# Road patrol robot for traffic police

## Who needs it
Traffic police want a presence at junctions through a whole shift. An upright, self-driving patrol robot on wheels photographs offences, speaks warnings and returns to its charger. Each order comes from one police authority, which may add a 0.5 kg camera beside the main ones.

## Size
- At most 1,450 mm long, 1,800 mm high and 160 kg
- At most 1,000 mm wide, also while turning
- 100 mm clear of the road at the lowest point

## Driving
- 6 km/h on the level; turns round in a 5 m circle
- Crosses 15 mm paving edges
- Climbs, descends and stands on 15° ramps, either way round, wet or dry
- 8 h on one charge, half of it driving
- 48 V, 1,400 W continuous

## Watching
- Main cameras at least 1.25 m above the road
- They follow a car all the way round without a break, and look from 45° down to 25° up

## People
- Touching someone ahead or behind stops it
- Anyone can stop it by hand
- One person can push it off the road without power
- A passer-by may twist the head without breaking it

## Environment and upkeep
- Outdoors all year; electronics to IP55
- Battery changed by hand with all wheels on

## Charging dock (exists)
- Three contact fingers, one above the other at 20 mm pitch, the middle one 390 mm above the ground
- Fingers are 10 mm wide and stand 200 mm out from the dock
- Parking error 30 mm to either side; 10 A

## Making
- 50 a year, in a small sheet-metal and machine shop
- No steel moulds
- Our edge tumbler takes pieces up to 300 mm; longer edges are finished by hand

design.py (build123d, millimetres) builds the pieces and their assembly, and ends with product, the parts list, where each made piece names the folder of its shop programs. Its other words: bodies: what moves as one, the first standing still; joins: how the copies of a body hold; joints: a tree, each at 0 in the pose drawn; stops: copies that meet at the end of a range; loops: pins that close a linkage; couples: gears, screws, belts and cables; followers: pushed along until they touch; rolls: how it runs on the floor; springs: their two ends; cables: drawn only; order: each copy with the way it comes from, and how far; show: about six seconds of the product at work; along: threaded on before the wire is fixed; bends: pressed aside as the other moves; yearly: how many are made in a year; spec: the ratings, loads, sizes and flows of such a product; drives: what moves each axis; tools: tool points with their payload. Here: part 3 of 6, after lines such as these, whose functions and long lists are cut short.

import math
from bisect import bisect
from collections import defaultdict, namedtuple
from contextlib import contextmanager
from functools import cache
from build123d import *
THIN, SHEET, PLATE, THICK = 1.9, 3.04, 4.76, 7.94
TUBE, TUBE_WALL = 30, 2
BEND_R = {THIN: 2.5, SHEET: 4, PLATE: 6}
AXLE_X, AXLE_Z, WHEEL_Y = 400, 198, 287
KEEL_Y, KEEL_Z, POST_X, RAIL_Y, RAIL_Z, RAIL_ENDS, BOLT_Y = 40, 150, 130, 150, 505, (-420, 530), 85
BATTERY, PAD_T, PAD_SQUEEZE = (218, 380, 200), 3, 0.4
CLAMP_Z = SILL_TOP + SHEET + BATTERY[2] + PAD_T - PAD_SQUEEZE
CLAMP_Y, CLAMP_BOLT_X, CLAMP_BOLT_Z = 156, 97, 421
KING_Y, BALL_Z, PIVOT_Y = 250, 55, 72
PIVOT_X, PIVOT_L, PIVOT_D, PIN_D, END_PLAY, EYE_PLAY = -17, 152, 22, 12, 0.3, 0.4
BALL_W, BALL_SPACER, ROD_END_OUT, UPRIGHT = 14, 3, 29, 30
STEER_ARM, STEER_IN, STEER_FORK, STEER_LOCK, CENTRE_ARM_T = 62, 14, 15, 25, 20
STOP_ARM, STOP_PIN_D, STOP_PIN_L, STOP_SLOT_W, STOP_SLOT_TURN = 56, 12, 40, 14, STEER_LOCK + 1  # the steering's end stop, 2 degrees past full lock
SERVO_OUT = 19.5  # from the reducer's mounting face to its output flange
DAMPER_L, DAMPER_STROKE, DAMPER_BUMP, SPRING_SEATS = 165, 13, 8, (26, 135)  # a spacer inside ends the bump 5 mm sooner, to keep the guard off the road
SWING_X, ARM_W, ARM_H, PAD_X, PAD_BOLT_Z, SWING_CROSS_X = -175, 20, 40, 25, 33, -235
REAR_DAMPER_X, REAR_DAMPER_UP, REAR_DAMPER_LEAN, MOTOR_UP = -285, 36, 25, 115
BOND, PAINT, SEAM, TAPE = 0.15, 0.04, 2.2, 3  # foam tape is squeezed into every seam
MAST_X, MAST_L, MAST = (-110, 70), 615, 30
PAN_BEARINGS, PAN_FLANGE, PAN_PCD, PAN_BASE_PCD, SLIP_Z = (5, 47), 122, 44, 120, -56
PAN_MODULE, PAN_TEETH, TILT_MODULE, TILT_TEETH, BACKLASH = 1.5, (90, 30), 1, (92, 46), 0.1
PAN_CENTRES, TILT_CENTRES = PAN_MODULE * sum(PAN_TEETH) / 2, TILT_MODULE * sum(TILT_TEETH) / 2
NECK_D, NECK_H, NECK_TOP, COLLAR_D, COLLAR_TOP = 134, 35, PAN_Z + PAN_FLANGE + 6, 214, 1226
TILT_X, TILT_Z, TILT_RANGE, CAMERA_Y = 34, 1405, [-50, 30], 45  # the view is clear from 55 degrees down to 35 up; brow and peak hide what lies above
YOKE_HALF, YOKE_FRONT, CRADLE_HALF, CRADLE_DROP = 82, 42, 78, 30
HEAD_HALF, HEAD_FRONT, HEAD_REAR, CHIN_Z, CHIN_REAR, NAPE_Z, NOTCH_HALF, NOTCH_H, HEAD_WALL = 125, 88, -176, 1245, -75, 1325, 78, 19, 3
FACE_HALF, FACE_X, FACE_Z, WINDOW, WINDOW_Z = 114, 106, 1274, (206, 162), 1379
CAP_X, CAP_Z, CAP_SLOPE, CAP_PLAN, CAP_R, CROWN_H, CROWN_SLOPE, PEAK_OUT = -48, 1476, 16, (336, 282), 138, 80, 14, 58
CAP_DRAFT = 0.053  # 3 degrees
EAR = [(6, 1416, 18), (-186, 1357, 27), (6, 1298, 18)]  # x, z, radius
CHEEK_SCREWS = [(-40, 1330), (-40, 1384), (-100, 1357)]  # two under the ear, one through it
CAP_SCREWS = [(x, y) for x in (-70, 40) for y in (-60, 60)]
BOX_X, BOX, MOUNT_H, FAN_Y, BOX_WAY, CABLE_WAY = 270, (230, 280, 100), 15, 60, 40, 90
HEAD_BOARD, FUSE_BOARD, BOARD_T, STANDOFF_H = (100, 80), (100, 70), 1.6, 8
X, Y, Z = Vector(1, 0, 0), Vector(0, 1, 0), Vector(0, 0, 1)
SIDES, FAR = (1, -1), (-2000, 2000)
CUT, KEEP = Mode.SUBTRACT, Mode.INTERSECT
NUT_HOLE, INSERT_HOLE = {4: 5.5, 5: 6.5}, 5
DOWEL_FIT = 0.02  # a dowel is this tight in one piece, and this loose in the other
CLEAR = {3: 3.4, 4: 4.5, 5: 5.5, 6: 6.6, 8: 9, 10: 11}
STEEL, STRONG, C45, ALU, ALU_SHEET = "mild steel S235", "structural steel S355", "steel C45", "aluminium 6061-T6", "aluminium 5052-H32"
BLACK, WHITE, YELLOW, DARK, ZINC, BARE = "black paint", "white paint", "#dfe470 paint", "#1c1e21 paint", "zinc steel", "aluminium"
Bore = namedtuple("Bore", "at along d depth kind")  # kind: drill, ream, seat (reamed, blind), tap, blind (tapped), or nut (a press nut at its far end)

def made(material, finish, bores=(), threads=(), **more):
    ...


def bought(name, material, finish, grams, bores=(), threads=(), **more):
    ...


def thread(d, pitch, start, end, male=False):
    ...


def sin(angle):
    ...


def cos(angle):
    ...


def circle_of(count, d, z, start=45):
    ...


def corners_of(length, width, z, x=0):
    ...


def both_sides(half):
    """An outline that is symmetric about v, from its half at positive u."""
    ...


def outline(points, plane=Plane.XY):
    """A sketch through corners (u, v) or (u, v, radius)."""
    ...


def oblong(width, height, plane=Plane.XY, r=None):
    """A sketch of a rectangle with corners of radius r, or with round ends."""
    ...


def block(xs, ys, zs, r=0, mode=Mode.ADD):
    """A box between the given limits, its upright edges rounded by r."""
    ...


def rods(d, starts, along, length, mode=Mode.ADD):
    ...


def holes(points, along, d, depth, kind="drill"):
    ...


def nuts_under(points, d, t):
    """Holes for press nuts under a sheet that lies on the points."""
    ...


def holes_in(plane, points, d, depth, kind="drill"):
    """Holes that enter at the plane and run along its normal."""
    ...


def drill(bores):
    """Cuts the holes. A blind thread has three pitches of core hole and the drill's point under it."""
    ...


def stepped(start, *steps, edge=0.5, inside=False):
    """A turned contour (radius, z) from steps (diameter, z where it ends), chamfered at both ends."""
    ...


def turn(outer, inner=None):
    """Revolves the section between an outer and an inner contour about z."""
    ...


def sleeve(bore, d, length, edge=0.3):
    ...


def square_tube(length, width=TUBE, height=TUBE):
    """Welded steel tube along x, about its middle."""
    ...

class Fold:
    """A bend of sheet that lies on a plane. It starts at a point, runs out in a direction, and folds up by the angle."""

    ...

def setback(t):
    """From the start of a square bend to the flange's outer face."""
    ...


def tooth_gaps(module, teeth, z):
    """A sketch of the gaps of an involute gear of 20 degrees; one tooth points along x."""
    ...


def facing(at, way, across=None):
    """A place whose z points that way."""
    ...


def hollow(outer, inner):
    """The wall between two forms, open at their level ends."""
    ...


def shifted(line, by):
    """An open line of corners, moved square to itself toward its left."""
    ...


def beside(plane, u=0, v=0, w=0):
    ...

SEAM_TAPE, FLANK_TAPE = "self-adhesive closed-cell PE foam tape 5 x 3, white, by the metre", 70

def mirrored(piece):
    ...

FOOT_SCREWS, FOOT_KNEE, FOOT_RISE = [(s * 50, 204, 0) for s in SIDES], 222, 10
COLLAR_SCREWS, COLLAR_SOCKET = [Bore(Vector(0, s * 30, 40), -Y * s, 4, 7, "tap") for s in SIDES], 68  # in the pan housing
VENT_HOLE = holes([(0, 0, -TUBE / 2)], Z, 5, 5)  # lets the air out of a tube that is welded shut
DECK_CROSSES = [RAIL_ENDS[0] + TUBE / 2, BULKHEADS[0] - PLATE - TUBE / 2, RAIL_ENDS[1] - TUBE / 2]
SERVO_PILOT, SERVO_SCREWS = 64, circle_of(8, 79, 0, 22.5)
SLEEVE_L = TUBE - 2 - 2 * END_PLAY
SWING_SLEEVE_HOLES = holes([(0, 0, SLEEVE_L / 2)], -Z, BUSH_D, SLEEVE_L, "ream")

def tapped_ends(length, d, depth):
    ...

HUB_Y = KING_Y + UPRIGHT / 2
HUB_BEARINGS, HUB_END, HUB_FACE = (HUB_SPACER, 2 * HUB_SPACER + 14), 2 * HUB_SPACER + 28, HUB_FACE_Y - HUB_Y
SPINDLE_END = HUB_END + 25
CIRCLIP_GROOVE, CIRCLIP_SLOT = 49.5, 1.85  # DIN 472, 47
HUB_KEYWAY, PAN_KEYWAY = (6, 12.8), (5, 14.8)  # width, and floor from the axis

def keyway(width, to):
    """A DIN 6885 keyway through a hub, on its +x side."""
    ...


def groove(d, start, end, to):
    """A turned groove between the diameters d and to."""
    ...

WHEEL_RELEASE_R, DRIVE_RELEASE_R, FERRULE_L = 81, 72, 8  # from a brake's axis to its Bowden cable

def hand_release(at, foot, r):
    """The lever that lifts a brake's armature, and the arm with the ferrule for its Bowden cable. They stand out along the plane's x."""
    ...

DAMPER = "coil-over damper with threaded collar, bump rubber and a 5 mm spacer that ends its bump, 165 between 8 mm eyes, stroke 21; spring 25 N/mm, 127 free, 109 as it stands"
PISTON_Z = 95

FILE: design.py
@bought(DAMPER, "steel", "steel", 110)
def make_damper_rod():
    with BuildPart() as rod:
        turn(stepped(6, (14, SPRING_SEATS[0] - 4), (43, SPRING_SEATS[0]), (10, PISTON_Z), (20, PISTON_Z + 8)))
        rods(20, [(0, EYE_PLAY - ARM_W / 2, 0)], Y, ARM_W - 2 * EYE_PLAY)
        drill(holes([(0, -20, 0)], Y, 8.1, 40))
    return rod.part


@bought(DAMPER, "rubber", "black rubber", 13)
def make_damper_buffer():  # takes the last 4 mm of the stroke
    low = SPRING_SEATS[0]
    with BuildPart() as buffer:
        turn(stepped(low, (24, low + 32), edge=(0.5, 4)), stepped(low, (10, low + 32), inside=True))
    return buffer.part


@bought(DAMPER, "spring steel", "#1450d2 paint", 170)
def make_damper_spring():
    wire, low, high = 5.5, *SPRING_SEATS
    with BuildPart() as spring:
        with BuildLine():
            coil = Helix((high - low - wire) / 8, high - low - wire, 18, (0, 0, low + wire / 2))
        with BuildSketch(Plane(coil @ 0, z_dir=coil % 0)):
            Circle(wire / 2)
        sweep(is_frenet=True)
    return spring.part


# ==== Steering
TIE_ROD_L = KING_Y - STEER_IN - STEER_FORK - 2 * ROD_END_OUT
TIE_ROD, TIE_ROD_HOLES = stepped(-TIE_ROD_L / 2, (16, TIE_ROD_L / 2)), tapped_ends(TIE_ROD_L, 10, 24)
CENTRE_ARM = [(x, y, r) for y, x, r in both_sides([(STEER_FORK + 14, 26, 26), (STEER_FORK + 14, -STEER_ARM - 13, 8)])]
OUTPUT_CIRCLE = circle_of(8, 31.5, CENTRE_ARM_T, 0)  # ISO 9409-1-31.5; 3.2 kN at the servo's peak, against 6.3 kN of friction under six M5
OUTPUT_DOWELS, OUTPUT_SCREWS = OUTPUT_CIRCLE[::4], [p for k, p in enumerate(OUTPUT_CIRCLE) if k % 4]
DOWEL_OUT, DOWEL_SEAT, SEAT_RUN_OUT = 7.5, 10.2, 0.6  # the pins are shut in between the floors of their holes in arm and flange
STOP_PIN_SEAT = [(-STOP_ARM, 0, CENTRE_ARM_T)]
CENTRE_ARM_HOLES = [holes([(-STEER_ARM, s * STEER_FORK, CENTRE_ARM_T) for s in SIDES], -Z, 10, CENTRE_ARM_T, "tap"),
                    holes(OUTPUT_SCREWS, -Z, CLEAR[5], CENTRE_ARM_T), holes(OUTPUT_DOWELS, -Z, 5 - DOWEL_FIT, DOWEL_SEAT, "seat"),
                    holes(STOP_PIN_SEAT, -Z, STOP_PIN_D - DOWEL_FIT, CENTRE_ARM_T, "ream")]
SERVO = "steering servo motor 48 V 150 W with 100:1 planetary gearbox, size 64, flange output on taper roller bearings for 100 N m of tilt, absolute encoder, IP65"
SERVO_HOLES = holes(SERVO_SCREWS, Z, 4, 8, "tap")
OUTPUT_HOLES = holes(OUTPUT_SCREWS, Z, 5, 12, "tap")


@made("stainless steel 303", "steel", TIE_ROD_HOLES)
def make_tie_rod():
    with BuildPart() as rod:
        turn(TIE_ROD)
        drill(TIE_ROD_HOLES)
    return rod.part


@made("aluminium 7075-T6", BARE, CENTRE_ARM_HOLES[0])
def make_centre_arm():
    with BuildPart() as arm:
        extrude(outline(CENTRE_ARM), CENTRE_ARM_T)
        drill(sum(CENTRE_ARM_HOLES, []))
        drill(holes(OUTPUT_DOWELS, -Z, 4.8, DOWEL_SEAT + SEAT_RUN_OUT))
    return arm.part


@bought(SERVO, "aluminium", "dark grey paint", 2300, SERVO_HOLES)
def make_steering_servo():
    with BuildPart() as servo:
        turn(stepped(3 - SERVO_OUT, (SERVO_PILOT, 0), (86, 8), (60, 70)))
        block((-30, 30), (-30, 30), (69, 160), 6)
        turn(stepped(159, (54, 182), edge=2))
        block((-46, -29), (-20, 20), (135, 157), 2)  # power and encoder sockets
        drill(SERVO_HOLES + holes([(0, 0, -SERVO_OUT)], Z, 40.1, 30.1))
    return servo.part


def keyseat(width, length, floor, z):
    """A round-ended keyseat on the +x side of a shaft."""
    extrude(oblong(width, length, Plane((floor, 0, z), Y, X)), width, mode=CUT)


@bought(SERVO, "steel", "steel", 280, OUTPUT_HOLES)
def make_steering_shaft():
    """The reducer's output flange; z counts from the underside of the centre arm."""
    with BuildPart() as shaft:
        turn(stepped(CENTRE_ARM_T, (40, CENTRE_ARM_T + 30)))
        drill(OUTPUT_HOLES + holes(OUTPUT_DOWELS, Z, 5 + DOWEL_FIT, 8))
    return shaft.part


# ==== Rear axle
ARM_ENDS = (PAD_X + PLATE - AXLE_X, SWING_X + 22)
ARM_L, ARM_MID = ARM_ENDS[1] - ARM_ENDS[0], sum(ARM_ENDS) / 2
SWING_ARM_HOLES = holes([(SWING_X - ARM_MID, ARM_W / 2, 0)], -Y, PIVOT_D, ARM_W)
SWING_CROSS_L = 2 * RAIL_Y - ARM_W
TRANSAXLE = "transaxle: brushless motor 48 V 1 kW 3000 rpm, 32:1 gearbox with differential, 6 N m spring brake 24 V with hand release, encoder, IP65"
TRANSAXLE_HOLES = holes([(PAD_X, s * RAIL_Y, k * PAD_BOLT_Z) for s in SIDES for k in SIDES], -X, 8, 18, "tap")
AXLE_TUBE_Y = HUB_Y - 20


@made(STEEL, BLACK)
def make_swing_arm():
    with BuildPart() as arm:
        square_tube(ARM_L, ARM_W, ARM_H)
        drill(SWING_ARM_HOLES)
    return arm.part


@made(STEEL, BLACK)
def make_swing_cross_tube():
    with BuildPart() as tube:
        square_tube(SWING_CROSS_L)
        drill(VENT_HOLE)
    return tube.part


@made(STEEL, BLACK)
def make_swing_sleeve():
    with BuildPart() as tube:
        Cylinder(PIVOT_D / 2, SLEEVE_L)
        drill(SWING_SLEEVE_HOLES)
    return tube.part


@made(STEEL, BLACK)
def make_axle_pad():
    with BuildPart() as pad:
        extrude(oblong(36, 2 * PAD_BOLT_Z + 26, r=6), PLATE)
        drill(holes([(0, k * PAD_BOLT_Z, 0) for k in SIDES], Z, CLEAR[8], PLATE))
    return pad.part


@bought(TRANSAXLE, "aluminium", "dark grey paint", 6200, TRANSAXLE_HOLES)
def make_transaxle():
    with BuildPart() as housing:
        with BuildSketch(Plane.XZ.offset(-40)):
            Circle(64)
            with Locations((0, MOTOR_UP)):
                Circle(54)
            Polygon((-60, 0), (60, 0), (50, MOTOR_UP), (-50, MOTOR_UP), align=None)
        extrude(amount=-70)
        rods(96, [(0, -30, 0)], Y, 70)  # the differential
        rods(44, [(0, -AXLE_TUBE_Y, 0)], Y, 2 * AXLE_TUBE_Y)
        rods(10, [(0, 75, MOTOR_UP + 50)], Z, 16)  # breather
        for s in SIDES:
            block((0, PAD_X), (s * RAIL_Y - 18, s * RAIL_Y + 18), (-46, 46))
        drill(TRANSAXLE_HOLES + [Bore(Y * s * AXLE_TUBE_Y, -Y * s, 25.1, AXLE_TUBE_Y - 20, "drill") for s in SIDES])
    return housing.part


@bought(TRANSAXLE, "steel", "black paint", 3300)
def make_drive_motor():
    with BuildPart() as motor:
        extrude(oblong(80, 80, Plane((0, 40, MOTOR_UP), X, -Y), 10), 150)
        block((-18, 18), (-100, -60), (MOTOR_UP + 39, MOTOR_UP + 58), 3)  # socket
    return motor.part


@bought(TRANSAXLE, "steel", ZINC, 850)
def make_drive_brake():
    with BuildPart() as brake:
        rods(87, [(0, -110, MOTOR_UP)], -Y, 36)
        hand_release(Plane((0, -110, MOTOR_UP), Z, -Y), 38, DRIVE_RELEASE_R)
    return brake.part


@bought(TRANSAXLE, "aluminium", "black plastic", 110)
def make_drive_encoder():
    with BuildPart() as encoder:
        rods(50, [(0, -146, MOTOR_UP)], -Y, 22)
    return encoder.part


@bought(TRANSAXLE, "steel", "steel", 1100, threads=[thread(16, 2, (0, 0, SPINDLE_END), (0, 0, HUB_END - 1), True)])
def make_half_shaft():
    with BuildPart() as shaft:
        turn(stepped(20.1 - HUB_Y, (25, 0), (19.98, HUB_END - 1), (16, SPINDLE_END), edge=1))
        keyseat(6, 32, 6.5, HUB_END / 2)
    return shaft.part


# ==== Battery
TRAY_HALF = POST_X + TUBE / 2
TRAY_HOLES = holes([(x, s * y, 0) for x, y, _ in FOOT_SCREWS for s in SIDES], Z, 5, SHEET, "tap")


@made(STEEL, BLACK, TRAY_HOLES)
def make_floor_tray():
    """Open at both ends: the battery slides over it, and four lips guide it past the posts."""
    guide, end = BATTERY[0] / 2 + 1 - BEND_R[SHEET], FOOT_KNEE - 6
    quarter = [(TRAY_HALF - 5, RAIL_Y - 24, 4), (guide - 4, RAIL_Y - 24, 3), (guide - 4, RAIL_Y + 19), (guide, RAIL_Y + 19), (guide, end)]
    with BuildPart() as tray:
        extrude(outline(both_sides([(p[0], -p[1], *p[2:]) for p in quarter[::-1]] + quarter)), SHEET)
        for x, y, _ in corners_of(2 * guide, end + RAIL_Y + 19, 0):
            Fold((x, y), X * (x / guide), 90, SHEET).tab(end - RAIL_Y - 19, 14, 8)
        for s in SIDES:
            block((-80, 80), (s * 15, s * 130), (0, SHEET), 20, CUT)
        drill(TRAY_HOLES)
        drill(holes(corners_of(160, 340, 0), Z, 10, SHEET))  # drains
    return tray.part


CLAMP_LUG_HOLES = holes([(0, 0, 0)], Z, 5, THICK, "tap")


@made(STEEL, BLACK, CLAMP_LUG_HOLES)
def make_clamp_lug():
    """Welded to a post, above the battery's way."""
    with BuildPart() as plate:
        extrude(outline(both_sides([(14, CLAMP_BOLT_X + TUBE / 2 - POST_X), (9, 9, 6)])), THICK)
        drill(CLAMP_LUG_HOLES)
    return plate.part


@made(STEEL, ZINC)
def make_battery_clamp():
    """Pushed down on one end of the battery, with a lip over that end. Its two screws face the battery door, and it comes out through it."""
    lip, half = BATTERY[1] / 2 + 0.5 - CLAMP_Y - BEND_R[SHEET], BATTERY[0] / 2
    with BuildPart() as clamp:
        block((-half, half), (setback(SHEET), lip), (0, SHEET))
        Fold((0, lip), Y, -90, SHEET).tab(2 * half, 14)
        Fold((0, setback(SHEET)), -Y, 90, SHEET).tab(2 * half, 26)
        extrude([oblong(CLEAR[6], 10, Plane((s * CLAMP_BOLT_X, 0, CLAMP_BOLT_Z - CLAMP_Z), X, Y)).face() for s in SIDES], SHEET, dir=Y, mode=CUT)
    return clamp.part


@made("rubber EPDM", "black rubber")
def make_battery_pad():
    with BuildPart() as pad:
        extrude(oblong(BATTERY[0] - 20, 12, r=2), PAD_T)
    return pad.part

@bought("LiFePO4 battery pack 48 V 40 Ah with management (protection, thermistors, charge switch, CAN), fuses of 60 A out and 15 A in, two handles, IP65", "steel", "#27405c paint", 21000)
def make_battery():
    length, width, height = BATTERY
    with BuildPart() as pack:
        block((-length / 2, length / 2), (-width / 2, width / 2), (0, height))
        fillet(pack.edges(), 6)
        block((-80, -40), (-45, 45), (height - 1, height + 24), 3)  # power, charge and CAN sockets
        rods(24, [(-15, s * 20, height) for s in SIDES], Z, 14)  # fuse caps
        block((-60, 60), (-width / 2 - 36, width / 2 + 36), (130, 142), 14)
        for s in SIDES:
            block((-50, 50), (s * width / 2, s * (width / 2 + 26)), (130, 142), 4, CUT)
    return pack.part


# ==== Pan joint. The bearings are 6005, 25 x 47 x 12
PAN_TOP = PAN_BEARINGS[1] + 12
PAN_HOUSING = stepped(-3, (52, 0), (136, 10), (60, PAN_TOP + 6)), stepped(-3, (42, PAN_BEARINGS[0]), (46.99, PAN_TOP + 6), edge=(0.1, 0.5), inside=True)
HOUSING_DOWELS = circle_of(1, PAN_BASE_PCD, 0, 90)  # the spigot centres the housing, and one dowel clocks it
PAN_HOUSING_HOLES = holes(circle_of(4, PAN_BASE_PCD, 0), Z, 6, 10, "tap") + holes(HOUSING_DOWELS, Z, 4 + DOWEL_FIT, 10, "ream") + COLLAR_SCREWS
# The gear lies between two linings: 850 N x 0.3 x 2 x 21 mm is 11 N m, above the drive's peak of 8. A harder push turns the head, and the encoder follows it
GEAR_FACE, GEAR_BORE, LINING_D, LINING_T, DISC_T, DISC_H, PAN_NUT_H = (-21, -13), 34, 50, 2, 1.25, 2.45, 10.5
CLUTCH_PLATE_Z = GEAR_FACE[0] - LINING_T - SHEET
CLUTCH_HUB = (stepped(GEAR_FACE[0] - LINING_T + 0.8, (GEAR_BORE - 0.05, GEAR_FACE[1] + LINING_T), (LINING_D + 2, -7), (38, 3), (32, PAN_BEARINGS[0]), edge=0.3),
              stepped(GEAR_FACE[0] - LINING_T + 0.8, (25, PAN_BEARINGS[0]), edge=0.3, inside=True))
PAN_THREAD_END, PAN_BORE, PAN_SHAFT_TOP = -40, 13, PAN_FLANGE + 19  # the bore's mouth stands 8 mm above the yoke's floor
PAN_SHAFT = (stepped(SLIP_Z + 1, (21.98, PAN_THREAD_END), (24.99, PAN_TOP), (31, PAN_FLANGE - 10), (58, PAN_FLANGE), (24.95, PAN_SHAFT_TOP)),
             stepped(SLIP_Z + 1, (PAN_BORE, PAN_SHAFT_TOP), inside=True))
PAN_SHAFT_RELIEF, PAN_KEYSEAT = (22.6, -31, -28), (5, 30, 9.5, -12.5)
PAN_SHAFT_HOLES = holes(circle_of(4, PAN_PCD, PAN_FLANGE), -Z, 5, 10, "tap")
PAN_GAP = PAN_BEARINGS[1] - PAN_BEARINGS[0] - 12
PAN_INNER_SPACER, PAN_OUTER_SPACER = sleeve(25.2, 31, PAN_GAP), sleeve(42, 46.8, PAN_GAP)
PAN_GEAR = stepped(GEAR_FACE[0], (PAN_MODULE * (PAN_TEETH[0] + 2), GEAR_FACE[1]), edge=0.3), stepped(GEAR_FACE[0], (GEAR_BORE, GEAR_FACE[1]), edge=0.3, inside=True)
PAN_PINION = stepped(5.5, (20, 12.5), (PAN_MODULE * (PAN_TEETH[1] + 2), 21.5), edge=0.3), stepped(5.5, (8, 21.5), edge=0.3, inside=True)
PAN_PINION_HOLES = holes([(10, 0, 9)], -X, 4, 8, "tap")
NECK = [(NECK_D / 2 - 0.5, -NECK_H), (NECK_D / 2, 0.5 - NECK_H), (NECK_D / 2, -1), (NECK_D / 2 - 1, 0)], stepped(-NECK_H, (NECK_D - 8, -6), (25, 0), edge=(0.5, 0.1), inside=True)
NECK_HOLES = holes(circle_of(4, PAN_PCD, 0), -Z, CLEAR[5], 6)


@made(ALU, BARE, PAN_HOUSING_HOLES)
def make_pan_housing():
    with BuildPart() as housing:
        turn(*PAN_HOUSING)
        groove(CIRCLIP_GROOVE, PAN_TOP, PAN_TOP + CIRCLIP_SLOT, 40)
        drill(PAN_HOUSING_HOLES)
    return housing.part


@made("aluminium 7075-T6", BARE, PAN_SHAFT_HOLES, [thread(25, 1.5, (0, 0, PAN_THREAD_END), (0, 0, PAN_SHAFT_RELIEF[1]), True)])
def make_pan_shaft():
    with BuildPart() as shaft:
        turn(*PAN_SHAFT)
        groove(*PAN_SHAFT_RELIEF, 26)
        keyseat(*PAN_KEYSEAT)
        drill(PAN_SHAFT_HOLES)
    return shaft.part


@made(ALU, BARE)
def make_pan_inner_spacer():
    with BuildPart() as spacer:
        turn(*PAN_INNER_SPACER)
    return spacer.part


@made(ALU, BARE)
def make_pan_outer_spacer():
    with BuildPart() as spacer:
        turn(*PAN_OUTER_SPACER)
    return spacer.part


@made("aluminium 7075-T6", BARE)
def make_pan_gear():
    with BuildPart() as gear:
        turn(*PAN_GEAR)
        extrude(tooth_gaps(PAN_MODULE, PAN_TEETH[0], GEAR_FACE[0]), 10, dir=Z, mode=CUT)
    return gear.part


@made("aluminium 7075-T6", BARE)
def make_clutch_hub():
    with BuildPart() as hub:
        turn(*CLUTCH_HUB)
        keyway(*PAN_KEYWAY)
    return hub.part


@made(STEEL, ZINC)
def make_clutch_plate():
    with BuildPart() as plate:
        add(plain_ring(25.3, LINING_D + 2, SHEET))
        keyway(PAN_KEYWAY[0] + 0.2, PAN_KEYWAY[1] + 0.2)
    return plate.part


@bought("friction lining for torque limiters, 50 x 34 x 2, dry, friction 0.3", "phenolic", "#5a4632 plastic", 4)
def make_clutch_lining():
    return plain_ring(GEAR_BORE + 0.1, LINING_D, LINING_T)


@bought("disc spring DIN 2093 C 50 x 25.4 x 1.25, 2.85 free, 850 N at 2.45 as it stands", "spring steel", "blackened spring steel", 14)
def make_disc_spring():
    with BuildPart() as disc:
        turn([(25, DISC_H - DISC_T), (25, DISC_H)], [(12.7, 0), (12.7, DISC_T)])
    return disc.part


@made("brass C360", "brass", PAN_PINION_HOLES)
def make_pan_pinion():
    """z counts from the motor's face."""
    with BuildPart() as pinion:
        turn(*PAN_PINION)
        extrude(tooth_gaps(PAN_MODULE, PAN_TEETH[1], 12), 10, dir=Z, mode=CUT)
        drill(PAN_PINION_HOLES)
    return pinion.part


@made(ALU, DARK)
def make_neck():
    with BuildPart() as neck:
        turn(*NECK)
        drill(NECK_HOLES)
    return neck.part


# Worm gear motors: the face lies on z = 0, the shaft points to +z, the motor lies at -x
Worm = namedtuple("Worm", "name length width height end can can_length shaft out flat boss boss_height screws")
PAN_MOTOR = Worm("worm gear motor 24 V 30 rpm, 1.8 N m, with a gearbox that bears 5 N m, 58 x 40, shaft 8 mm", 58, 40, 33, 18, 31.5, 52, 8, 15, 3, 13, 1, holes(corners_of(48, 30, 0, -11), -Z, 4, 6, "tap"))
TILT_MOTOR = Worm("worm gear motor 24 V 10 rpm, 1 N m, 46 x 32, shaft 6 mm", 46, 32, 25, 14.5, 24.4, 31, 6, 14, 2.5, 10, 0.8, holes(corners_of(33, 18, 0, -8.5), -Z, 3, 5, "tap"))


def worm_gearbox(m):
    middle = Plane((m.end - m.length / 2, 0, 0))
    with BuildPart() as gearbox:
        extrude(oblong(m.length, m.width, middle, 3), -m.height)
        extrude(oblong(m.length, m.width, middle.offset(-2), 3) - oblong(m.length - 0.8, m.width - 0.8, middle.offset(-2), 2.6), -0.4, mode=CUT)  # the joint under the cover
        rods(m.boss, [(0, 0, 0)], Z, m.boss_height)
        drill(m.screws + holes([(0, 0, 1)], -Z, m.shaft + 0.1, m.height + 1))
    return gearbox.part


def worm_motor(m):
    back = (m.end - m.length - m.can_length, 0, -m.height / 2)
    with BuildPart() as motor:
        rods(m.can, [back], X, m.can_length)
        fillet(motor.faces().sort_by(Axis.X)[0].edges(), 1.5)
        rods(0.4 * m.can, [back], -X, 2.4)  # the rear bearing
    return motor.part


def worm_tags(m):
    return [Vector(m.end - m.length - m.can_length - 4, s * 0.33 * m.can, -m.height / 2) for s in SIDES]


def worm_motor_tags(m):
    with BuildPart() as tags:
        with Locations(*worm_tags(m)):
            Box(8, 0.5, 2.8)
            Cylinder(0.6, 3, rotation=(90, 0, 0), mode=CUT)
    return tags.part


def worm_motor_shaft(m):
    with BuildPart() as shaft:
        turn(stepped(-m.height, (m.shaft, m.out), edge=0.4))
        block((m.flat, m.shaft), FAR, (3, m.out), mode=CUT)
    return shaft.part


@bought(PAN_MOTOR.name, "zinc alloy", "zinc alloy", 230, PAN_MOTOR.screws)
def make_pan_gearbox():
    return worm_gearbox(PAN_MOTOR)


@bought(PAN_MOTOR.name, "nickel steel", "nickel", 160)
def make_pan_motor():
    return worm_motor(PAN_MOTOR)


@bought(PAN_MOTOR.name, "brass", "brass", 0.22)
def make_pan_motor_tags():
    return worm_motor_tags(PAN_MOTOR)


@bought(PAN_MOTOR.name, "steel", "steel", 18.7)
def make_pan_motor_shaft():
    return worm_motor_shaft(PAN_MOTOR)


@bought(TILT_MOTOR.name, "zinc alloy", "zinc alloy", 95, TILT_MOTOR.screws)
def make_tilt_gearbox():
    return worm_gearbox(TILT_MOTOR)


@bought(TILT_MOTOR.name, "nickel steel", "nickel", 52)
def make_tilt_motor():
    return worm_motor(TILT_MOTOR)


@bought(TILT_MOTOR.name, "brass", "brass", 0.22)
def make_tilt_motor_tags():
    return worm_motor_tags(TILT_MOTOR)


@bought(TILT_MOTOR.name, "steel", "steel", 8.6)
def make_tilt_motor_shaft():
    return worm_motor_shaft(TILT_MOTOR)


RING_D, RING_HUB = 41, 32
RING_SCREW = holes([(RING_HUB / 2, 0, 11)], -X, 3, 10, "tap")
READER_SCREWS = [(38, s * 14, 0) for s in SIDES]


def encoder_ring(bore):
    with BuildPart() as ring:
        turn(stepped(0, (bore + 3, 0.7), (RING_D, 8), (RING_HUB, 14), edge=0.2), stepped(0, (bore, 14), edge=0.2, inside=True))
        drill(RING_SCREW)
    return ring.part


@bought("absolute magnetic encoder ring 41, bore 22", "steel", "blackened steel", 70, RING_SCREW)
def make_pan_encoder_ring():
    return encoder_ring(22)


@bought("absolute magnetic encoder ring 41, bore 15", "steel", "blackened steel", 90, RING_SCREW)
def make_tilt_encoder_ring():
    return encoder_ring(15)


@bought("absolute magnetic encoder read head, 18 bit, 5 V, RS-485", "zinc die casting", "zinc", 32)
def make_encoder_reader():
    with BuildPart() as reader:
        block((RING_D / 2 + 0.4, 46), (-17.5, 17.5), (0, 10), 1.5)
        drill(holes(READER_SCREWS, Z, CLEAR[3], 10))
    return reader.part


SLIP_RING, ROTOR_D, ROTOR_H = "capsule slip ring 22 mm, 12 ways of 2 A and two Ethernet channels", 10, 19
SLIP_SCREWS, SLIP_HALF, SLIP_BOLT_X, SLIP_H = circle_of(3, 35, 0, 60), 76, 94, -SLIP_Z - PLATE
SLIP_BOLTS, SLIP_DOWELS = corners_of(2 * SLIP_BOLT_X, 24, SLIP_H), circle_of(2, 2 * SLIP_BOLT_X, SLIP_H, 0)
SLIP_BRACKET_HOLES = [*holes(SLIP_SCREWS + READER_SCREWS, Z, 3, SHEET, "tap"), *holes(SLIP_DOWELS[:1], Z, 4 + DOWEL_FIT, SHEET, "ream"),  # in one jig, once it is bent
                      *nuts_under(SLIP_BOLTS, 4, SHEET), *holes([(0, 0, 0)], Z, 15, SHEET)]


@made(STEEL, ZINC, SLIP_BRACKET_HOLES)
def make_slip_ring_bracket():
    width, start, rise = 44, SLIP_HALF - BEND_R[SHEET], SLIP_H - BEND_R[SHEET] - setback(SHEET)
    with BuildPart() as bracket:
        block((-start, start), (-width / 2, width / 2), (0, SHEET))
        for s in SIDES:
            leg = Fold((s * start, 0), X * s, 90, SHEET)
            leg.tab(width, rise, 0)
            Fold((0, rise), Y, -90, SHEET, leg.flat).tab(width, SLIP_BOLT_X + 10 - SLIP_HALF - setback(SHEET))
        drill(SLIP_BRACKET_HOLES)
        extrude(oblong(7, 4.2, Plane(SLIP_DOWELS[1])), SHEET, mode=CUT)  # the dowel on the reader's side sets the encoder's gap; the other only clocks the bracket, in a slot
    return bracket.part


@bought(SLIP_RING, "pc", "black plastic", 40)
def make_slip_ring():
    with BuildPart() as stator:
        turn(stepped(-36, (22, -2.5), (44, 0)))
        drill(holes(SLIP_SCREWS, -Z, CLEAR[3], 2.5) + holes([(0, 0, 0)], -Z, 8.1, 20))
    return stator.part


@bought(SLIP_RING, "pc", "black plastic", 8)
def make_slip_ring_rotor():
    with BuildPart() as rotor:
        turn(stepped(-19.9, (8, 1), (ROTOR_D, ROTOR_H)))
    return rotor.part


@bought("soft silicone tube 10 x 13, 12 long", "rubber silicone", "white rubber", 0.8)
def make_rotor_sleeve():
    """Turns the slip ring's rotor from the shaft's bore, and takes up what the two are out of line."""
    with BuildPart() as tube:
        turn(*sleeve(ROTOR_D - 0.2, PAN_BORE + 0.2, 12))
    return tube.part


# ==== Tilt joint. The bearings are F6802, 15 x 24 x 5; z of the trunnions runs outward from the cradle
YOKE_OUT = YOKE_HALF + PLATE
TRUNNION_L = YOKE_OUT + 1.1 - CRADLE_HALF
TILT_MOTOR_AT = Plane((TILT_X, YOKE_HALF, TILT_Z - TILT_CENTRES), X, Y)
TILT_READER_AT = Plane((TILT_X, -YOKE_OUT, TILT_Z), -Z, -Y)
YOKE_HOLES = [*holes(circle_of(4, PAN_PCD, NECK_TOP), Z, CLEAR[5], PLATE), *holes([(0, 0, NECK_TOP)], Z, 25.3, PLATE),
              *[Bore(Vector(TILT_X, s * YOKE_OUT, TILT_Z), -Y * s, 23.99, PLATE, "ream") for s in SIDES],  # press seats of the bearings
              *[Bore(Vector(x, s * YOKE_OUT, z), -Y * s, 4, PLATE, "tap") for s in SIDES for x, z in CHEEK_SCREWS],
              *holes_in(TILT_MOTOR_AT, [(0, 0)], 11, PLATE), *holes_in(TILT_MOTOR_AT, [tuple(h.at) for h in TILT_MOTOR.screws], CLEAR[3], PLATE),
              *holes_in(TILT_READER_AT.offset(-PLATE), READER_SCREWS, 3, PLATE, "tap")]
TRUNNION_DOWELS = circle_of(2, 10, 0, 0)  # 300 N each at the drive's peak
TRUNNION_HOLES = holes([(0, 0, 0)], Z, 4, 9, "blind") + holes(TRUNNION_DOWELS, Z, 2.5 - DOWEL_FIT, 7, "seat")
CRADLE_HOLES = [Bore(Vector(x, s * CRADLE_HALF, SHEET + CRADLE_DROP), -Y * s, d, SHEET, kind) for s in SIDES
                for x, d, kind in [(0, CLEAR[4], "drill"), *[(p[0], 2.5 + DOWEL_FIT, "ream") for p in TRUNNION_DOWELS]]]
TRUNNION = stepped(0, (14.99, TRUNNION_L + 15))
TILT_GEAR = stepped(0, (14.99, TRUNNION_L), (18, 16), (TILT_MODULE * (TILT_TEETH[0] + 2), 22), edge=0.3)
TILT_PINION = stepped(5.5, (16, 11.5), (TILT_MODULE * (TILT_TEETH[1] + 2), 18.5), edge=0.3), stepped(5.5, (6, 18.5), edge=0.3, inside=True)
TILT_PINION_HOLES = holes([(8, 0, 8.5)], -X, 3, 6.5, "tap")
CAMERA_SCREWS = corners_of(40, 20, 0)
CAMERA_HOLES = holes(CAMERA_SCREWS, Z, 3, 6, "tap")


@made(ALU_SHEET, BARE, YOKE_HOLES)
def make_yoke():
    rear, front, start, foot, top = -60, YOKE_FRONT, YOKE_HALF - BEND_R[PLATE], NECK_TOP + setback(PLATE), TILT_Z + 19
    x, z = CHEEK_SCREWS[-1]
    leg = [(front, foot), (front, foot + 14), (TILT_X + 24, foot + 28, 8), (TILT_X + 24, top, 8), (-20, top, 20), (x - 12, z + 12, 10), (x - 12, z - 12, 10), (rear, foot + 24), (rear, foot)]
    with BuildPart() as yoke:
        block((rear, front), (-start, start), (NECK_TOP, NECK_TOP + PLATE))
        for s in SIDES:
            Fold((0, s * start), Y * s, 90, PLATE, Plane.XY.offset(NECK_TOP)).flange([(s * p[0], p[1] - foot, *p[2:]) for p in leg])
        drill(YOKE_HOLES)
    return yoke.part


@made(ALU_SHEET, DARK)
def make_camera_cradle():
    start = CRADLE_HALF - setback(SHEET)
    with BuildPart() as cradle:
        block((-30, 30), (-start, start), (0, SHEET))
        for s in SIDES:
            Fold((0, s * start), Y * s, 90, SHEET).tab(60, CRADLE_DROP + 12 - BEND_R[SHEET], 12)
            drill(holes([(x, y + s * CAMERA_Y, 0) for x, y, _ in CAMERA_SCREWS], Z, CLEAR[3], SHEET))
        drill(CRADLE_HOLES)
        extrude(oblong(40, CLEAR[6], Plane((0, 1.5, 0))), SHEET, mode=CUT)  # for the 1/4 inch screw of a further camera, midway between the two
    return cradle.part


@made("aluminium 7075-T6", BARE, TRUNNION_HOLES)
def make_trunnion():
    with BuildPart() as trunnion:
        turn(TRUNNION)
        drill(TRUNNION_HOLES)
    return trunnion.part


@made("aluminium 7075-T6", BARE, TRUNNION_HOLES)
def make_tilt_gear():
    with BuildPart() as gear:
        turn(TILT_GEAR)
        extrude(tooth_gaps(TILT_MODULE, TILT_TEETH[0], 15), 8, dir=Z, mode=CUT)
        drill(TRUNNION_HOLES)
    return gear.part


@made("brass C360", "brass", TILT_PINION_HOLES)
def make_tilt_pinion():
    with BuildPart() as pinion:
        turn(*TILT_PINION)
        extrude(tooth_gaps(TILT_MODULE, TILT_TEETH[1], 11), 8, dir=Z, mode=CUT)
        drill(TILT_PINION_HOLES)
    return pinion.part


TILT_BEARING = "flanged ball bearing F6802-2RS, 15 x 24 x 5"


@bought(TILT_BEARING, "bearing steel", "steel", 5)
def make_tilt_bearing_outer():
    with BuildPart() as ring:
        turn(stepped(-3.9, (24, 0), (26, 1.1), edge=0.3), [(9.3, -3.9), (9.3, 1.1)])
    return ring.part


@bought(TILT_BEARING, "bearing steel", "steel", 3)
def make_tilt_bearing_inner():
    with BuildPart() as ring:
        turn([(9.25, -3.9), (9.25, 1.1)], [(7.5, -3.9), (7.5, 1.1)])
    return ring.part


def block_camera(rear, front, width, lens):
    with BuildPart() as camera:
        block((rear, front), (-width / 2, width / 2), (0, CRADLE_DROP + width / 2), 3)
        rods(lens, [(front, 0, CRADLE_DROP)], X, 65 - front)
        rods(lens - 6, [(65, 0, CRADLE_DROP)], -X, 2, CUT)
        drill(CAMERA_HOLES)
    return camera.part


@bought("30x zoom network block camera, 12 V 5 W", "aluminium", "dark grey paint", 290, CAMERA_HOLES)
def make_zoom_camera():
    return block_camera(-45, 45, 50, 38)


@bought("low-light wide-angle network block camera, 12 V 3 W", "aluminium", "dark grey paint", 160, CAMERA_HOLES)
def make_night_camera():
    return block_camera(-36, 38, 44, 32)


# ==== Head shells
CAP_AT = Plane((CAP_X, 0, CAP_Z)).rotated((0, -CAP_SLOPE, 0))
PEAK_T, EAR_T = 3, 7
# The head is sealed: foam tape between the cheeks and round the neck, and a gasket under the bezel, which hooks over the sill of the cheeks' opening
# and is screwed down under the cap. A membrane in each cheek lets it breathe.
OPENING, OPENING_Z, HOOK_Y, HOOK_ROOM, BEZEL_BACK, BEZEL_T = (WINDOW[0] - 6, WINDOW[1] + 10), WINDOW_Z + 8, (70, 88), 1, 40, 5
BEZEL_SCREWS, BEZEL_LUG_T, VENT_AT = [Vector(BEZEL_BACK - 7, s * 80, 1491.5) for s in SIDES], 3, Vector(20, 98, CHIN_Z + HEAD_WALL)
WELL_TOP = NECK_TOP - 1


def under_cap(x, inset):
    return CAP_Z + ((x - CAP_X) * sin(CAP_SLOPE) - inset) / cos(CAP_SLOPE)


@cache
def head_form(inset):
    corners = [(HEAD_FRONT, CHIN_Z), (HEAD_FRONT, under_cap(HEAD_FRONT, 0)), (HEAD_REAR, under_cap(HEAD_REAR, 0)), (HEAD_REAR, NAPE_Z), (CHIN_REAR, CHIN_Z)]
    inside = shifted([corners[-1], *corners, corners[0]], inset)[1:-1]
    with BuildPart() as form:
        extrude(outline([(*p, r - inset) for p, r in zip(inside, (20, 70, 55, 60, 40))], Plane.XZ), HEAD_HALF - inset, both=True)
        fillet([e for e in form.edges() if abs(e.center().Y) > 1], 11 - inset)
    return form.part


@cache
def head_hull():
    """Both cheeks in one. Walls and a roof shut the notch in the chin, and a well closes round the neck."""
    well = NECK_D + 2 * SEAM
    with BuildPart() as hull:
        add(head_form(0))
        add(head_form(HEAD_WALL), mode=CUT)
        extrude(oblong(*OPENING, Plane((56, 0, OPENING_Z), Y, X), 10), 60, mode=CUT)  # the lenses swing through it
        block((-HEAD_WALL, HEAD_FRONT), (-NOTCH_HALF - HEAD_WALL, NOTCH_HALF + HEAD_WALL), (CHIN_Z, CHIN_Z + NOTCH_H + HEAD_WALL))
        rods(well + 2 * HEAD_WALL, [(0, 0, CHIN_Z)], Z, WELL_TOP - CHIN_Z)
        add(head_form(0), mode=KEEP)
        rods(well, [(0, 0, CHIN_Z)], Z, WELL_TOP - CHIN_Z, CUT)
        block((0, FAR[1]), (-NOTCH_HALF, NOTCH_HALF), (CHIN_Z - 1, CHIN_Z + NOTCH_H), mode=CUT)
    return hull.part


@made("resin", WHITE)
def make_left_cheek():
    bosses = [Vector(x, YOKE_OUT, z) for x, z in CHEEK_SCREWS]
    posts = [CAP_AT.from_local_coords((x, y, -1)) for x, y in CAP_SCREWS if y > 0]
    with BuildPart() as cheek:
        add(head_hull())
        block(FAR, (SEAM / 2, FAR[1]), FAR, mode=KEEP)
        rods(16, bosses, Y, HEAD_HALF - YOKE_OUT - 1)
        for a, b in zip(bosses, [*bosses[1:], bosses[0]]):
            extrude(oblong((b - a).length, HEAD_WALL, Plane((a + b) / 2, b - a, Y), 0), HEAD_HALF - YOKE_OUT - 1)  # ribs from boss to boss
        rods(10, posts, -CAP_AT.z_dir, 14)
        rods(8, BEZEL_SCREWS[:1], -Z, 11)
        drill(holes(bosses, Y, CLEAR[4], 40) + holes([p + CAP_AT.z_dir * 2 for p in posts], -CAP_AT.z_dir, 3.2, 13))
        drill(holes([p + Y * 6 for p in bosses[:2]], Y, 8, 40) + holes([EAR_SCREW], -Y, 11.4, EAR_PEG))
        drill(holes(BEZEL_SCREWS[:1], -Z, 2.3, 8.5) + holes([VENT_AT], -Z, 5, HEAD_WALL))
    return cheek.part


@made("resin", WHITE)
def make_right_cheek():
    return mirrored(make_left_cheek())


HEAD_TAPE = "self-adhesive closed-cell PE foam tape 3 x 3, white, by the metre"


def cheek_tape(chin):
    """What lies on the left cheek's edge before the neck, or behind and above it."""
    with BuildPart() as tape:
        add(head_hull())
        block(FAR, (SEAM / 2 - TAPE, SEAM / 2), FAR, mode=KEEP)
        block((0, FAR[1]), FAR, (0, OPENING_Z), mode=KEEP if chin else CUT)
    return tape.part


@bought(HEAD_TAPE, "foam", "white foam", 0.5)
def make_crown_seal():
    return cheek_tape(chin=False)


@bought(HEAD_TAPE, "foam", "white foam", 0.1)
def make_chin_seal():
    return cheek_tape(chin=True)


@bought(SEAM_TAPE, "foam", "white foam", 0.7)
def make_neck_seal():
    return plain_ring(NECK_D, NECK_D + 2 * TAPE, 5)


@bought("self-adhesive breather vent, a membrane on polyester fleece, 12.7 mm, IP67", "polyester", "white plastic", 0.05)
def make_head_vent():
    with BuildPart() as vent:
        rods(12.7, [(0, 0, 0)], Z, 0.3)
    return vent.part


@cache
def face_form(inset):
    front, low, back = FACE_X - inset, FACE_Z + inset, BEZEL_BACK + inset
    with BuildPart() as form:
        extrude(outline([(back, low), (front, low, 24 - inset), (front, under_cap(front, inset + 3), 42 - inset), (back, under_cap(back, inset + 3))], Plane.XZ), FACE_HALF - inset, both=True)
        fillet([e for e in form.edges() if abs(e.center().Y) > 1 and e.center().X > back + 1], 10 - inset)
    return form.part


@made("resin", "#0e0f11 paint")
def make_face_bezel():
    at = Plane((FACE_X, 0, WINDOW_Z), Y, X)
    sill, outside, inside = OPENING_Z - OPENING[1] / 2, HEAD_FRONT + SEAM, HEAD_FRONT - HEAD_WALL
    hook = [(outside, sill - 23), (FACE_X - 6, sill - 17), (FACE_X - 3, sill - 8), (FACE_X - 3, sill + 5), (inside - 4, sill + 5, 2),
            (inside - 4, sill - 6), (inside - 1.5, sill - 6), (inside, sill - 3), (inside, sill + HOOK_ROOM), (outside, sill + HOOK_ROOM)]
    with BuildPart() as bezel:
        add(face_form(0))
        add([face_form(BEZEL_T), head_form(-SEAM)], mode=CUT)
        extrude(oblong(WINDOW[0] + 1, WINDOW[1] + 1, at, 6), -2 - BOND, mode=CUT)
        extrude(oblong(WINDOW[0] - 10, WINDOW[1] - 10, at, 4), -8, mode=CUT)
        for s, (x, y, z) in zip(SIDES, BEZEL_SCREWS):  # hooks and lugs
            extrude(outline(hook, Plane.XZ.offset(s * HOOK_Y[0])), s * (HOOK_Y[1] - HOOK_Y[0]))
            block((x - 4.5, BEZEL_BACK + 3), (y - 8, y + 8), (z, z + BEZEL_LUG_T), 2)
        drill(holes(BEZEL_SCREWS, Z, 3.2, BEZEL_LUG_T))
    return bezel.part


@bought("self-adhesive soft closed-cell EPDM foam tape 5 x 3, by the metre", "foam", "black foam", 2)
def make_bezel_gasket():
    with BuildPart() as gasket:
        add(face_form(0))
        add([face_form(BEZEL_T), head_form(TAPE - SEAM)], mode=CUT)
        add(head_form(-SEAM), mode=KEEP)
    return gasket.part


@made("acrylic", "#1d2329 plastic")  # smoked: the cameras see out, nobody sees in
def make_face_window():
    with BuildPart() as window:
        extrude(oblong(*WINDOW, r=6), 2)
    return window.part


EAR_AT = Plane.XZ.offset(-HEAD_HALF)
EAR_LENS = [(-24, 50, 11), (-52, 0, 55), (-24, -50, 11), (4, 0, 55)]  # x, height over the ear's middle, radius
EAR_COVER = [(-50, 27, 4), (-126, 0, 7), (-50, -27, 4)]
EAR_SCREW, EAR_PEG, EAR_SCREW_SUNK = Vector(CHEEK_SCREWS[2][0], HEAD_HALF, CHEEK_SCREWS[2][1]), 6, 3


def ear_inlay(corners):
    with BuildPart() as inlay:
        with BuildSketch():
            add(outline(corners))
            offset(amount=-0.3)
        extrude(amount=4)
    return inlay.part


@made("PA12", DARK)
def make_left_ear():
    with BuildPart() as ear:
        extrude(outline(EAR, EAR_AT), -EAR_T)
        chamfer(ear.faces().sort_by(Axis.Y)[-1].edges(), 3)
        for corners in (EAR_LENS, EAR_COVER):
            extrude(outline(corners, beside(EAR_AT, 0, EAR_SCREW.Z, -EAR_T)), 3, mode=CUT)
        rods(7, [(x, HEAD_HALF, z) for x, z in CHEEK_SCREWS[:2]], -Y, EAR_PEG)  # the screw's boss locates the ear; these pegs only clock it, with 1 mm of room
        rods(11, [EAR_SCREW], -Y, EAR_PEG)
        drill(holes([EAR_SCREW], -Y, CLEAR[4], EAR_PEG))
        drill(holes([EAR_SCREW - Y * EAR_SCREW_SUNK], Y, 7.6, 2 * EAR_T))
    return ear.part


@made("PA12", DARK)
def make_right_ear():
    return mirrored(make_left_ear())


@made("acrylic", "#cfeeee plastic")
def make_ear_lens():
    return ear_inlay(EAR_LENS)


@made("acrylic", "white plastic")
def make_ear_cover():
    """Hides the ear's screw; it is bedded in silicone, and prised out to take the cheek off."""
    return ear_inlay(EAR_COVER)


def cap_plan(z, inset):
    return oblong(*[size - 2 * inset for size in CAP_PLAN], Plane.XY.offset(z), CAP_R - inset)


CAP_BLOCK_R = 6.8  # from its screw to the cap's wall
CAP_BLOCK_X, CAP_BLOCK_Y = [size / 2 - HEAD_WALL - 2 * BOND - CAP_BLOCK_R for size in CAP_PLAN]
CAP_BLOCKS = [facing((-CAP_BLOCK_X, 0, PEAK_T), Z, -X), *[facing((-12, s * CAP_BLOCK_Y, PEAK_T), Z, Y * s) for s in SIDES]]


@made("PA12", "white plastic")
def make_cap_block():  # bonded inside the cap; takes a screw from under the brim
    with BuildPart() as boss:
        extrude(outline([(-6, 0), (CAP_BLOCK_R, 0), (CAP_BLOCK_R - 18 * CAP_DRAFT, 18), (-6, 18, 4)], Plane.XZ), 6, both=True)
        drill(holes([(0, 0, 0)], Z, 3.2, 18))
    return boss.part


@made("ABS", "black plastic")
def make_cap_plate():  # screwed on the cheeks; the cap slips over its edge
    with BuildPart() as plate:
        extrude(cap_plan(0, HEAD_WALL + 0.2), PEAK_T)
        drill(holes([(x, y, 0) for x, y in CAP_SCREWS], Z, CLEAR[4], PEAK_T) + holes([p.position for p in CAP_BLOCKS], -Z, CLEAR[4], PEAK_T))
    return plate.part


@made("resin", "#0e0f11 paint")
def make_peak():
    """A drooping crescent, with a land that is bonded under the front of the cap."""
    r = CAP_PLAN[1] / 2
    with BuildPart() as peak:
        turn([(r - 9, 0), (r + 2, 0, 6), (r + 70, -26)], [(r - 9, -PEAK_T), (r + 1.4, -PEAK_T, 3), (r + 69, -26 - PEAK_T)])
        with BuildSketch(Plane.XY.offset(-40)):
            Ellipse(r + PEAK_OUT, r + 7)
            split(bisect_by=Plane.YZ.offset(-24))
        extrude(amount=60, dir=Z, mode=KEEP)
    return peak.part


CROWN_AT = Plane((0, 0, CROWN_H)).rotated((0, -CROWN_SLOPE, 0))


@cache
def cap_form(inset):
    with BuildPart() as form:
        loft([cap_plan(z, inset + z * CAP_DRAFT) for z in (-20, 140)], ruled=True)
        split(bisect_by=CROWN_AT.offset(-inset), keep=Keep.BOTTOM)
        fillet(form.faces().sort_by(Axis.Z)[-1].edges(), 24 - inset)
    return form.part


@made("ABS", WHITE)
def make_cap():
    with BuildPart() as cap:
        add(hollow(cap_form(0), cap_form(HEAD_WALL)))
        split(bisect_by=Plane.XY.offset(BOND))
    return cap.part


# ==== Electrics. A cased unit stands on a flange with a screw at each end; its sockets are on its +y side
Case = namedtuple("Case", "length width height sockets host x y angle")
CASES = {
    "Traction driver": Case(130, 90, 45, 6, "Deck", -350, -97, -90),
    "Steering driver": Case(100, 70, 36, 6, "Deck", 45, -225, 0),
    "Brake controller": Case(90, 56, 30, 5, "Deck", 250, -215, 0),
    "Steering fuse": Case(50, 30, 30, 2, "Deck", -235, -205, 0),
    "Contactor": Case(70, 50, 62, 4, "Deck", -160, -70, 90),
    "Main fuse": Case(70, 46, 50, 3, "Deck", -160, 70, 90),
    "Safety relay": Case(114, 70, 56, 14, "Deck", -350, 110, -90),
    "Converter 24v": Case(90, 60, 32, 3, "Deck", -125, -220, 0),
    "Converter 12v": Case(110, 70, 32, 3, "Deck", -135, 220, 180),
    "Computer": Case(180, 110, 62, 9, "Control box", 25, 0, 90),
    "Inertial unit": Case(44, 40, 22, 2, "Lower shelf", -20, -95, 0),
    "Network switch": Case(118, 64, 28, 7, "Lower shelf", -20, 98, 180),
    "Router": Case(100, 70, 28, 3, "Middle shelf", -20, -98, 0),
    "Recorder": Case(118, 70, 36, 7, "Middle shelf", -20, 98, 180),
    "Amplifier": Case(90, 56, 30, 5, "Upper shelf", -20, 98, 180),
}
SOCKET_PITCH, SOCKET_OUT, CASE_FOOT = 16, 10, 3


def case_place(name):
    c = CASES[name]
    return Pos(c.x, c.y, 0) * Rot(0, 0, c.angle)


def case_screws(name):
    c = CASES[name]
    return [(s * (c.length / 2 + 7), s * (c.width / 2 - 10), 0) for s in SIDES]


def case_sockets(name):
    """In one row, or in two where that would be longer than the case."""
    c = CASES[name]
    rows = math.ceil(c.sockets * SOCKET_PITCH / c.length)
    count = c.sockets // rows
    return [((k - (count - 1) / 2) * SOCKET_PITCH, c.width / 2, c.height * (row + 1) / (rows + 1)) for row in range(rows) for k in range(count)]


def case_nuts(host, t):
    return nuts_under([(case_place(name) * Pos(p)).position for name, c in CASES.items() if c.host == host for p in case_screws(name)], 4, t)


def cased(name, fins=False):
    length, width, height = CASES[name][:3]
    with BuildPart() as unit:
        block((-length / 2, length / 2), (-width / 2, width / 2), (0, height), 3)
        block((-length / 2 - 13, length / 2 + 13), (-width / 2, width / 2), (0, CASE_FOOT), 3)
        if fins:
            with BuildSketch(Plane.XY.offset(height)):
                with GridLocations(0, 9, 1, width // 9 - 1):
                    Rectangle(length, 5)
            extrude(amount=-7, mode=CUT)
        rods(13, case_sockets(name), Y, SOCKET_OUT)
        drill(holes(case_screws(name), Z, CLEAR[4], CASE_FOOT))
    return unit.part


@bought("brushless servo driver 48 V, 30 A, 60 A peak, CAN, safe torque off, brake release contact", "aluminium", "black paint", 750)
def make_traction_driver():
    return cased("Traction driver", fins=True)


@bought("servo driver 48 V, 5 A, 15 A peak, CAN, safe torque off", "aluminium", "black paint", 300)
def make_steering_driver():
    return cased("Steering driver", fins=True)


@bought("torque controller for two spring-applied brakes, 24 V 2 x 2 A, sets 25 to 100 % of their torque, CAN", "aluminium", "black paint", 190)
def make_brake_controller():
    return cased("Brake controller")


@bought("sealed DC contactor 48 V 100 A with precharge, coil 24 V", "pbt", "grey plastic", 430)
def make_contactor():
    return cased("Contactor")


@bought("two-channel safety relay 24 V with inputs for stop buttons, two limit switches, a safety bumper and reset, and six contacts of 6 A", "pc", "yellow plastic", 320)
def make_safety_relay():
    return cased("Safety relay")


@bought("DC-DC converter 48 V to 24 V 8 A, with a fuse in each outlet", "aluminium", BARE, 340)
def make_converter_24v():
    return cased("Converter 24v", fins=True)


@bought("DC-DC converter 48 V to 12 V 15 A, fused", "aluminium", BARE, 480)
def make_converter_12v():
    return cased("Converter 12v", fins=True)


@bought("fanless vehicle computer 12 V 45 W with motion controller, CAN, RS-485, Ethernet", "aluminium", "dark grey paint", 1900)
def make_computer():
    return cased("Computer", fins=True)


@bought("inertial measuring unit, 9 axes, 12 V, CAN", "aluminium", "orange paint", 70)
def make_inertial_unit():
    return cased("Inertial unit")


@bought("Ethernet switch 12 V 5 W, with 12 V on its ports", "steel", "dark grey paint", 260)
def make_network_switch():
    return cased("Network switch")


@bought("video recorder 12 V 8 W, 1 TB, with camera supply", "aluminium", "black paint", 380)
def make_recorder():
    return cased("Recorder", fins=True)


@bought("audio amplifier 12 V, 2 x 10 W, with microphone input", "aluminium", "black paint", 180)
def make_amplifier():
    return cased("Amplifier", fins=True)


@bought("covered holder with two bolt-down fuses, 58 V: 40 A slow and 10 A", "pbt", "red plastic", 160)
def make_main_fuse():
    return cased("Main fuse")


@bought("covered holder with a blade fuse, 58 V 10 A", "pbt", "red plastic", 35)
def make_steering_fuse():
    return cased("Steering fuse")


@bought("4G, Wi-Fi and satellite positioning router 12 V 6 W", "steel", "dark grey paint", 300)
def make_router():
    return cased("Router")


def board_screws(size):
    return corners_of(size[0] - 10, size[1] - 10, 0)


def bare_board(size):
    with BuildPart() as board:
        extrude(oblong(*size, r=0), BOARD_T)
        drill(holes(board_screws(size), Z, 3.2, BOARD_T))
    return board.part


@made("FR4", "green plastic")
def make_head_board():
    """Controller, two RS-485 ports, and the drivers of the pan and tilt motors."""
    return bare_board(HEAD_BOARD)


@made("FR4", "green plastic")
def make_fuse_board():
    """Shares the 12 V rail out over five fused outlets and three switched lamp outlets."""
    return bare_board(FUSE_BOARD)


HEAD_BOARD_AT, FUSE_BOARD_AT = Pos(-20, -90, 0), Pos(35, 215, 0)
OUTLETS, LAMP_OUTLETS = ("amplifier", "recorder", "router", "switch", "computer"), ("left lamps", "right lamps", "head lamps")
PLUGS = {"Head board": {"supply": (-30, 33), "bus": (-10, 33), "pan encoder": (22, 33), "pan motor": (-28, -33), "motor supply": (-8, -33), "slip ring": (20, -33)},
         "Fuse board": {"supply": (-42, 0), "control": (30, 28), **{name: (16 * k - 32, -28) for k, name in enumerate(OUTLETS)},
                        **{name: (18 * k - 26, 28) for k, name in enumerate(LAMP_OUTLETS)}}}


def board_taps(at, size):
    return holes([(at * Pos(p)).position for p in board_screws(size)], Z, 3, SHEET, "tap")


# Control box: a tray with tall ends and low sides, and a lid that comes down over the sides
BOX_FEET = corners_of(BOX[0] - 50, BOX[1] - 44, 0)
FANS_AT = [Plane((BOX[0] / 2 - THIN, s * FAN_Y, 55), Y, -X) for s in SIDES]
FAN_SCREWS = corners_of(71.5, 71.5, 0)
LID_SCREWS = [Bore(Vector(x, s * BOX[1] / 2, 18), -Y * s, NUT_HOLE[4], THIN, "nut") for s in SIDES for x in (-70, 70)]
CONTROL_BOX_HOLES = case_nuts("Control box", THIN) + LID_SCREWS + holes(BOX_FEET, Z, CLEAR[4], THIN)
GROMMETS_AT = [Plane((-BOX[0] / 2, s * 30, 36), Y, X) for s in SIDES]


@made(ALU_SHEET, BARE, CONTROL_BOX_HOLES)
def make_control_box():
    x, y = BOX[0] / 2 - setback(THIN), BOX[1] / 2 - setback(THIN)
    with BuildPart() as box:
        block((-x, x), (3 - y, y - 3), (0, THIN))
        block((3 - x, x - 3), (-y, y), (0, THIN))
        for s in SIDES:
            Fold((s * x, 0), X * s, 90, THIN).tab(2 * y - 6, BOX[2] - setback(THIN))
            Fold((0, s * y), Y * s, 90, THIN).tab(2 * x - 6, 22)
        drill(CONTROL_BOX_HOLES + [h for at in FANS_AT for h in holes_in(at.offset(-THIN), FAN_SCREWS, CLEAR[4], THIN)] + [h for at in GROMMETS_AT for h in holes_in(at, [(0, 0)], BOX_WAY, THIN)])
        vents = [oblong(2 * round(math.sqrt(37 ** 2 - v ** 2)), 6, beside(at, 0, v)) for at in FANS_AT for v in range(-27, 28, 9)]
        vents += [oblong(60, 6, Plane((THIN - BOX[0] / 2, s * 92, z), Y, X)) for s in SIDES for z in range(28, 83, 9)]
        extrude([v.face() for v in vents], -THIN, mode=CUT)
    return box.part


@made(ALU_SHEET, BARE)
def make_control_box_lid():
    y = BOX[1] / 2 + 0.1 - BEND_R[THIN]
    with BuildPart() as lid:
        block((-BOX[0] / 2, BOX[0] / 2), (-y, y), (0, THIN))
        for s in SIDES:
            Fold((0, s * y), Y * s, -90, THIN).tab(BOX[0], BOX[2] - 10)
        drill([Bore(h.at - Z * BOX[2], -h.along, CLEAR[4], 3, "drill") for h in LID_SCREWS])
    return lid.part


FAN_HOLES = holes(FAN_SCREWS, Z, 4, 10, "tap")

@bought("axial fan 80 x 25 with M4 inserts, 12 V 2 W", "pbt", "black plastic", 80, FAN_HOLES)
def make_fan():
    with BuildPart() as fan:
        block((-40, 40), (-40, 40), (0, 25), 3)
        drill(FAN_HOLES + holes([(0, 0, 0)], Z, 76, 25))
        rods(35, [(0, 0, 0)], Z, 23)
        block((-39, 39), (-2, 2), (0, 3))
        block((-2, 2), (-39, 39), (0, 3))
        with Locations((0, 0, 14)):
            with PolarLocations(25, 7):
                Box(21, 20, 1.2, rotation=(45, 0, 0))
    return fan.part


def grommet(hole, t):
    with BuildPart() as ring:
        turn(stepped(-3, (hole + 6, 0), (hole, t), (hole + 6, t + 3), edge=1), stepped(-3, (hole - 8, t + 3), edge=1, inside=True))
    return ring.part


@bought("open rubber grommet for a 40 mm hole, bore 32, 2 mm panel", "rubber", "black rubber", 6)
def make_grommet():
    return grommet(BOX_WAY, THIN)


@bought("open rubber grommet for a 90 mm hole, bore 82, 3 mm panel", "rubber", "black rubber", 16)
def make_large_grommet():
    return grommet(CABLE_WAY, SHEET)


# Where cables pass the deck: the middle of the hole, and x, y and diameter of each cable in it
ENTRY_D, ENTRY = 50, "split cable entry grommet for a 50 mm hole, 3 mm panel, IP65, for cables of "
ENTRIES = {"Rear cable entry": ((-245, 10, 0), [(-12, 4, 11), (12, 0, 11), (5, -14, 4), (-5, -14, 4), (-1, 16, 3), (8, 14, 3)]),
           "Middle cable entry": ((-20, 0, 0), [(10, 0, 6), (0, -10, 4), (-10, 0, 4)]),
           "Front cable entry": ((465, -90, 0), [(-5, 10, 4), (-5, -10, 4), (10, 10, 3), (10, -10, 2.5), (-16, 0, 3)])}


def cable_entry(name):
    with BuildPart() as entry:
        turn(stepped(-3, (ENTRY_D + 8, 0), (ENTRY_D, SHEET), (ENTRY_D + 8, SHEET + 3), edge=1))
        drill([Bore(Vector(x, y, -3), Z, d, SHEET + 6, "drill") for x, y, d in ENTRIES[name][1]])
    return entry.part


@bought(ENTRY + "11, 11, 4, 4, 3 and 3 mm", "rubber EPDM", "black rubber", 24)
def make_rear_cable_entry():
    return cable_entry("Rear cable entry")


@bought(ENTRY + "6, 4 and 4 mm", "rubber EPDM", "black rubber", 25)
def make_middle_cable_entry():
    return cable_entry("Middle cable entry")


@bought(ENTRY + "4, 4, 3, 3 and 2.5 mm", "rubber EPDM", "black rubber", 25)
def make_front_cable_entry():
    return cable_entry("Front cable entry")


MOUNT_HOLE = holes([(0, 0, MOUNT_H)], -Z, 4, 5, "tap")


@bought("anti-vibration mount 15 x 15, M4 stud and tapped hole", "steel and rubber", "black rubber", 7, MOUNT_HOLE, [thread(4, 0.7, (0, 0, 0), (0, 0, -6), True)])
def make_box_mount():
    with BuildPart() as mount:
        turn(stepped(-6, (4, 0), (15, MOUNT_H)))
        drill(MOUNT_HOLE)
    return mount.part


# ==== Deck and mast
DECK_BOLTS = [(x, s * BOLT_Y, 0) for x in DECK_CROSSES for s in SIDES]
MAST_FEET = [(x, s * BOLT_Y, 0) for x in MAST_X for s in SIDES]
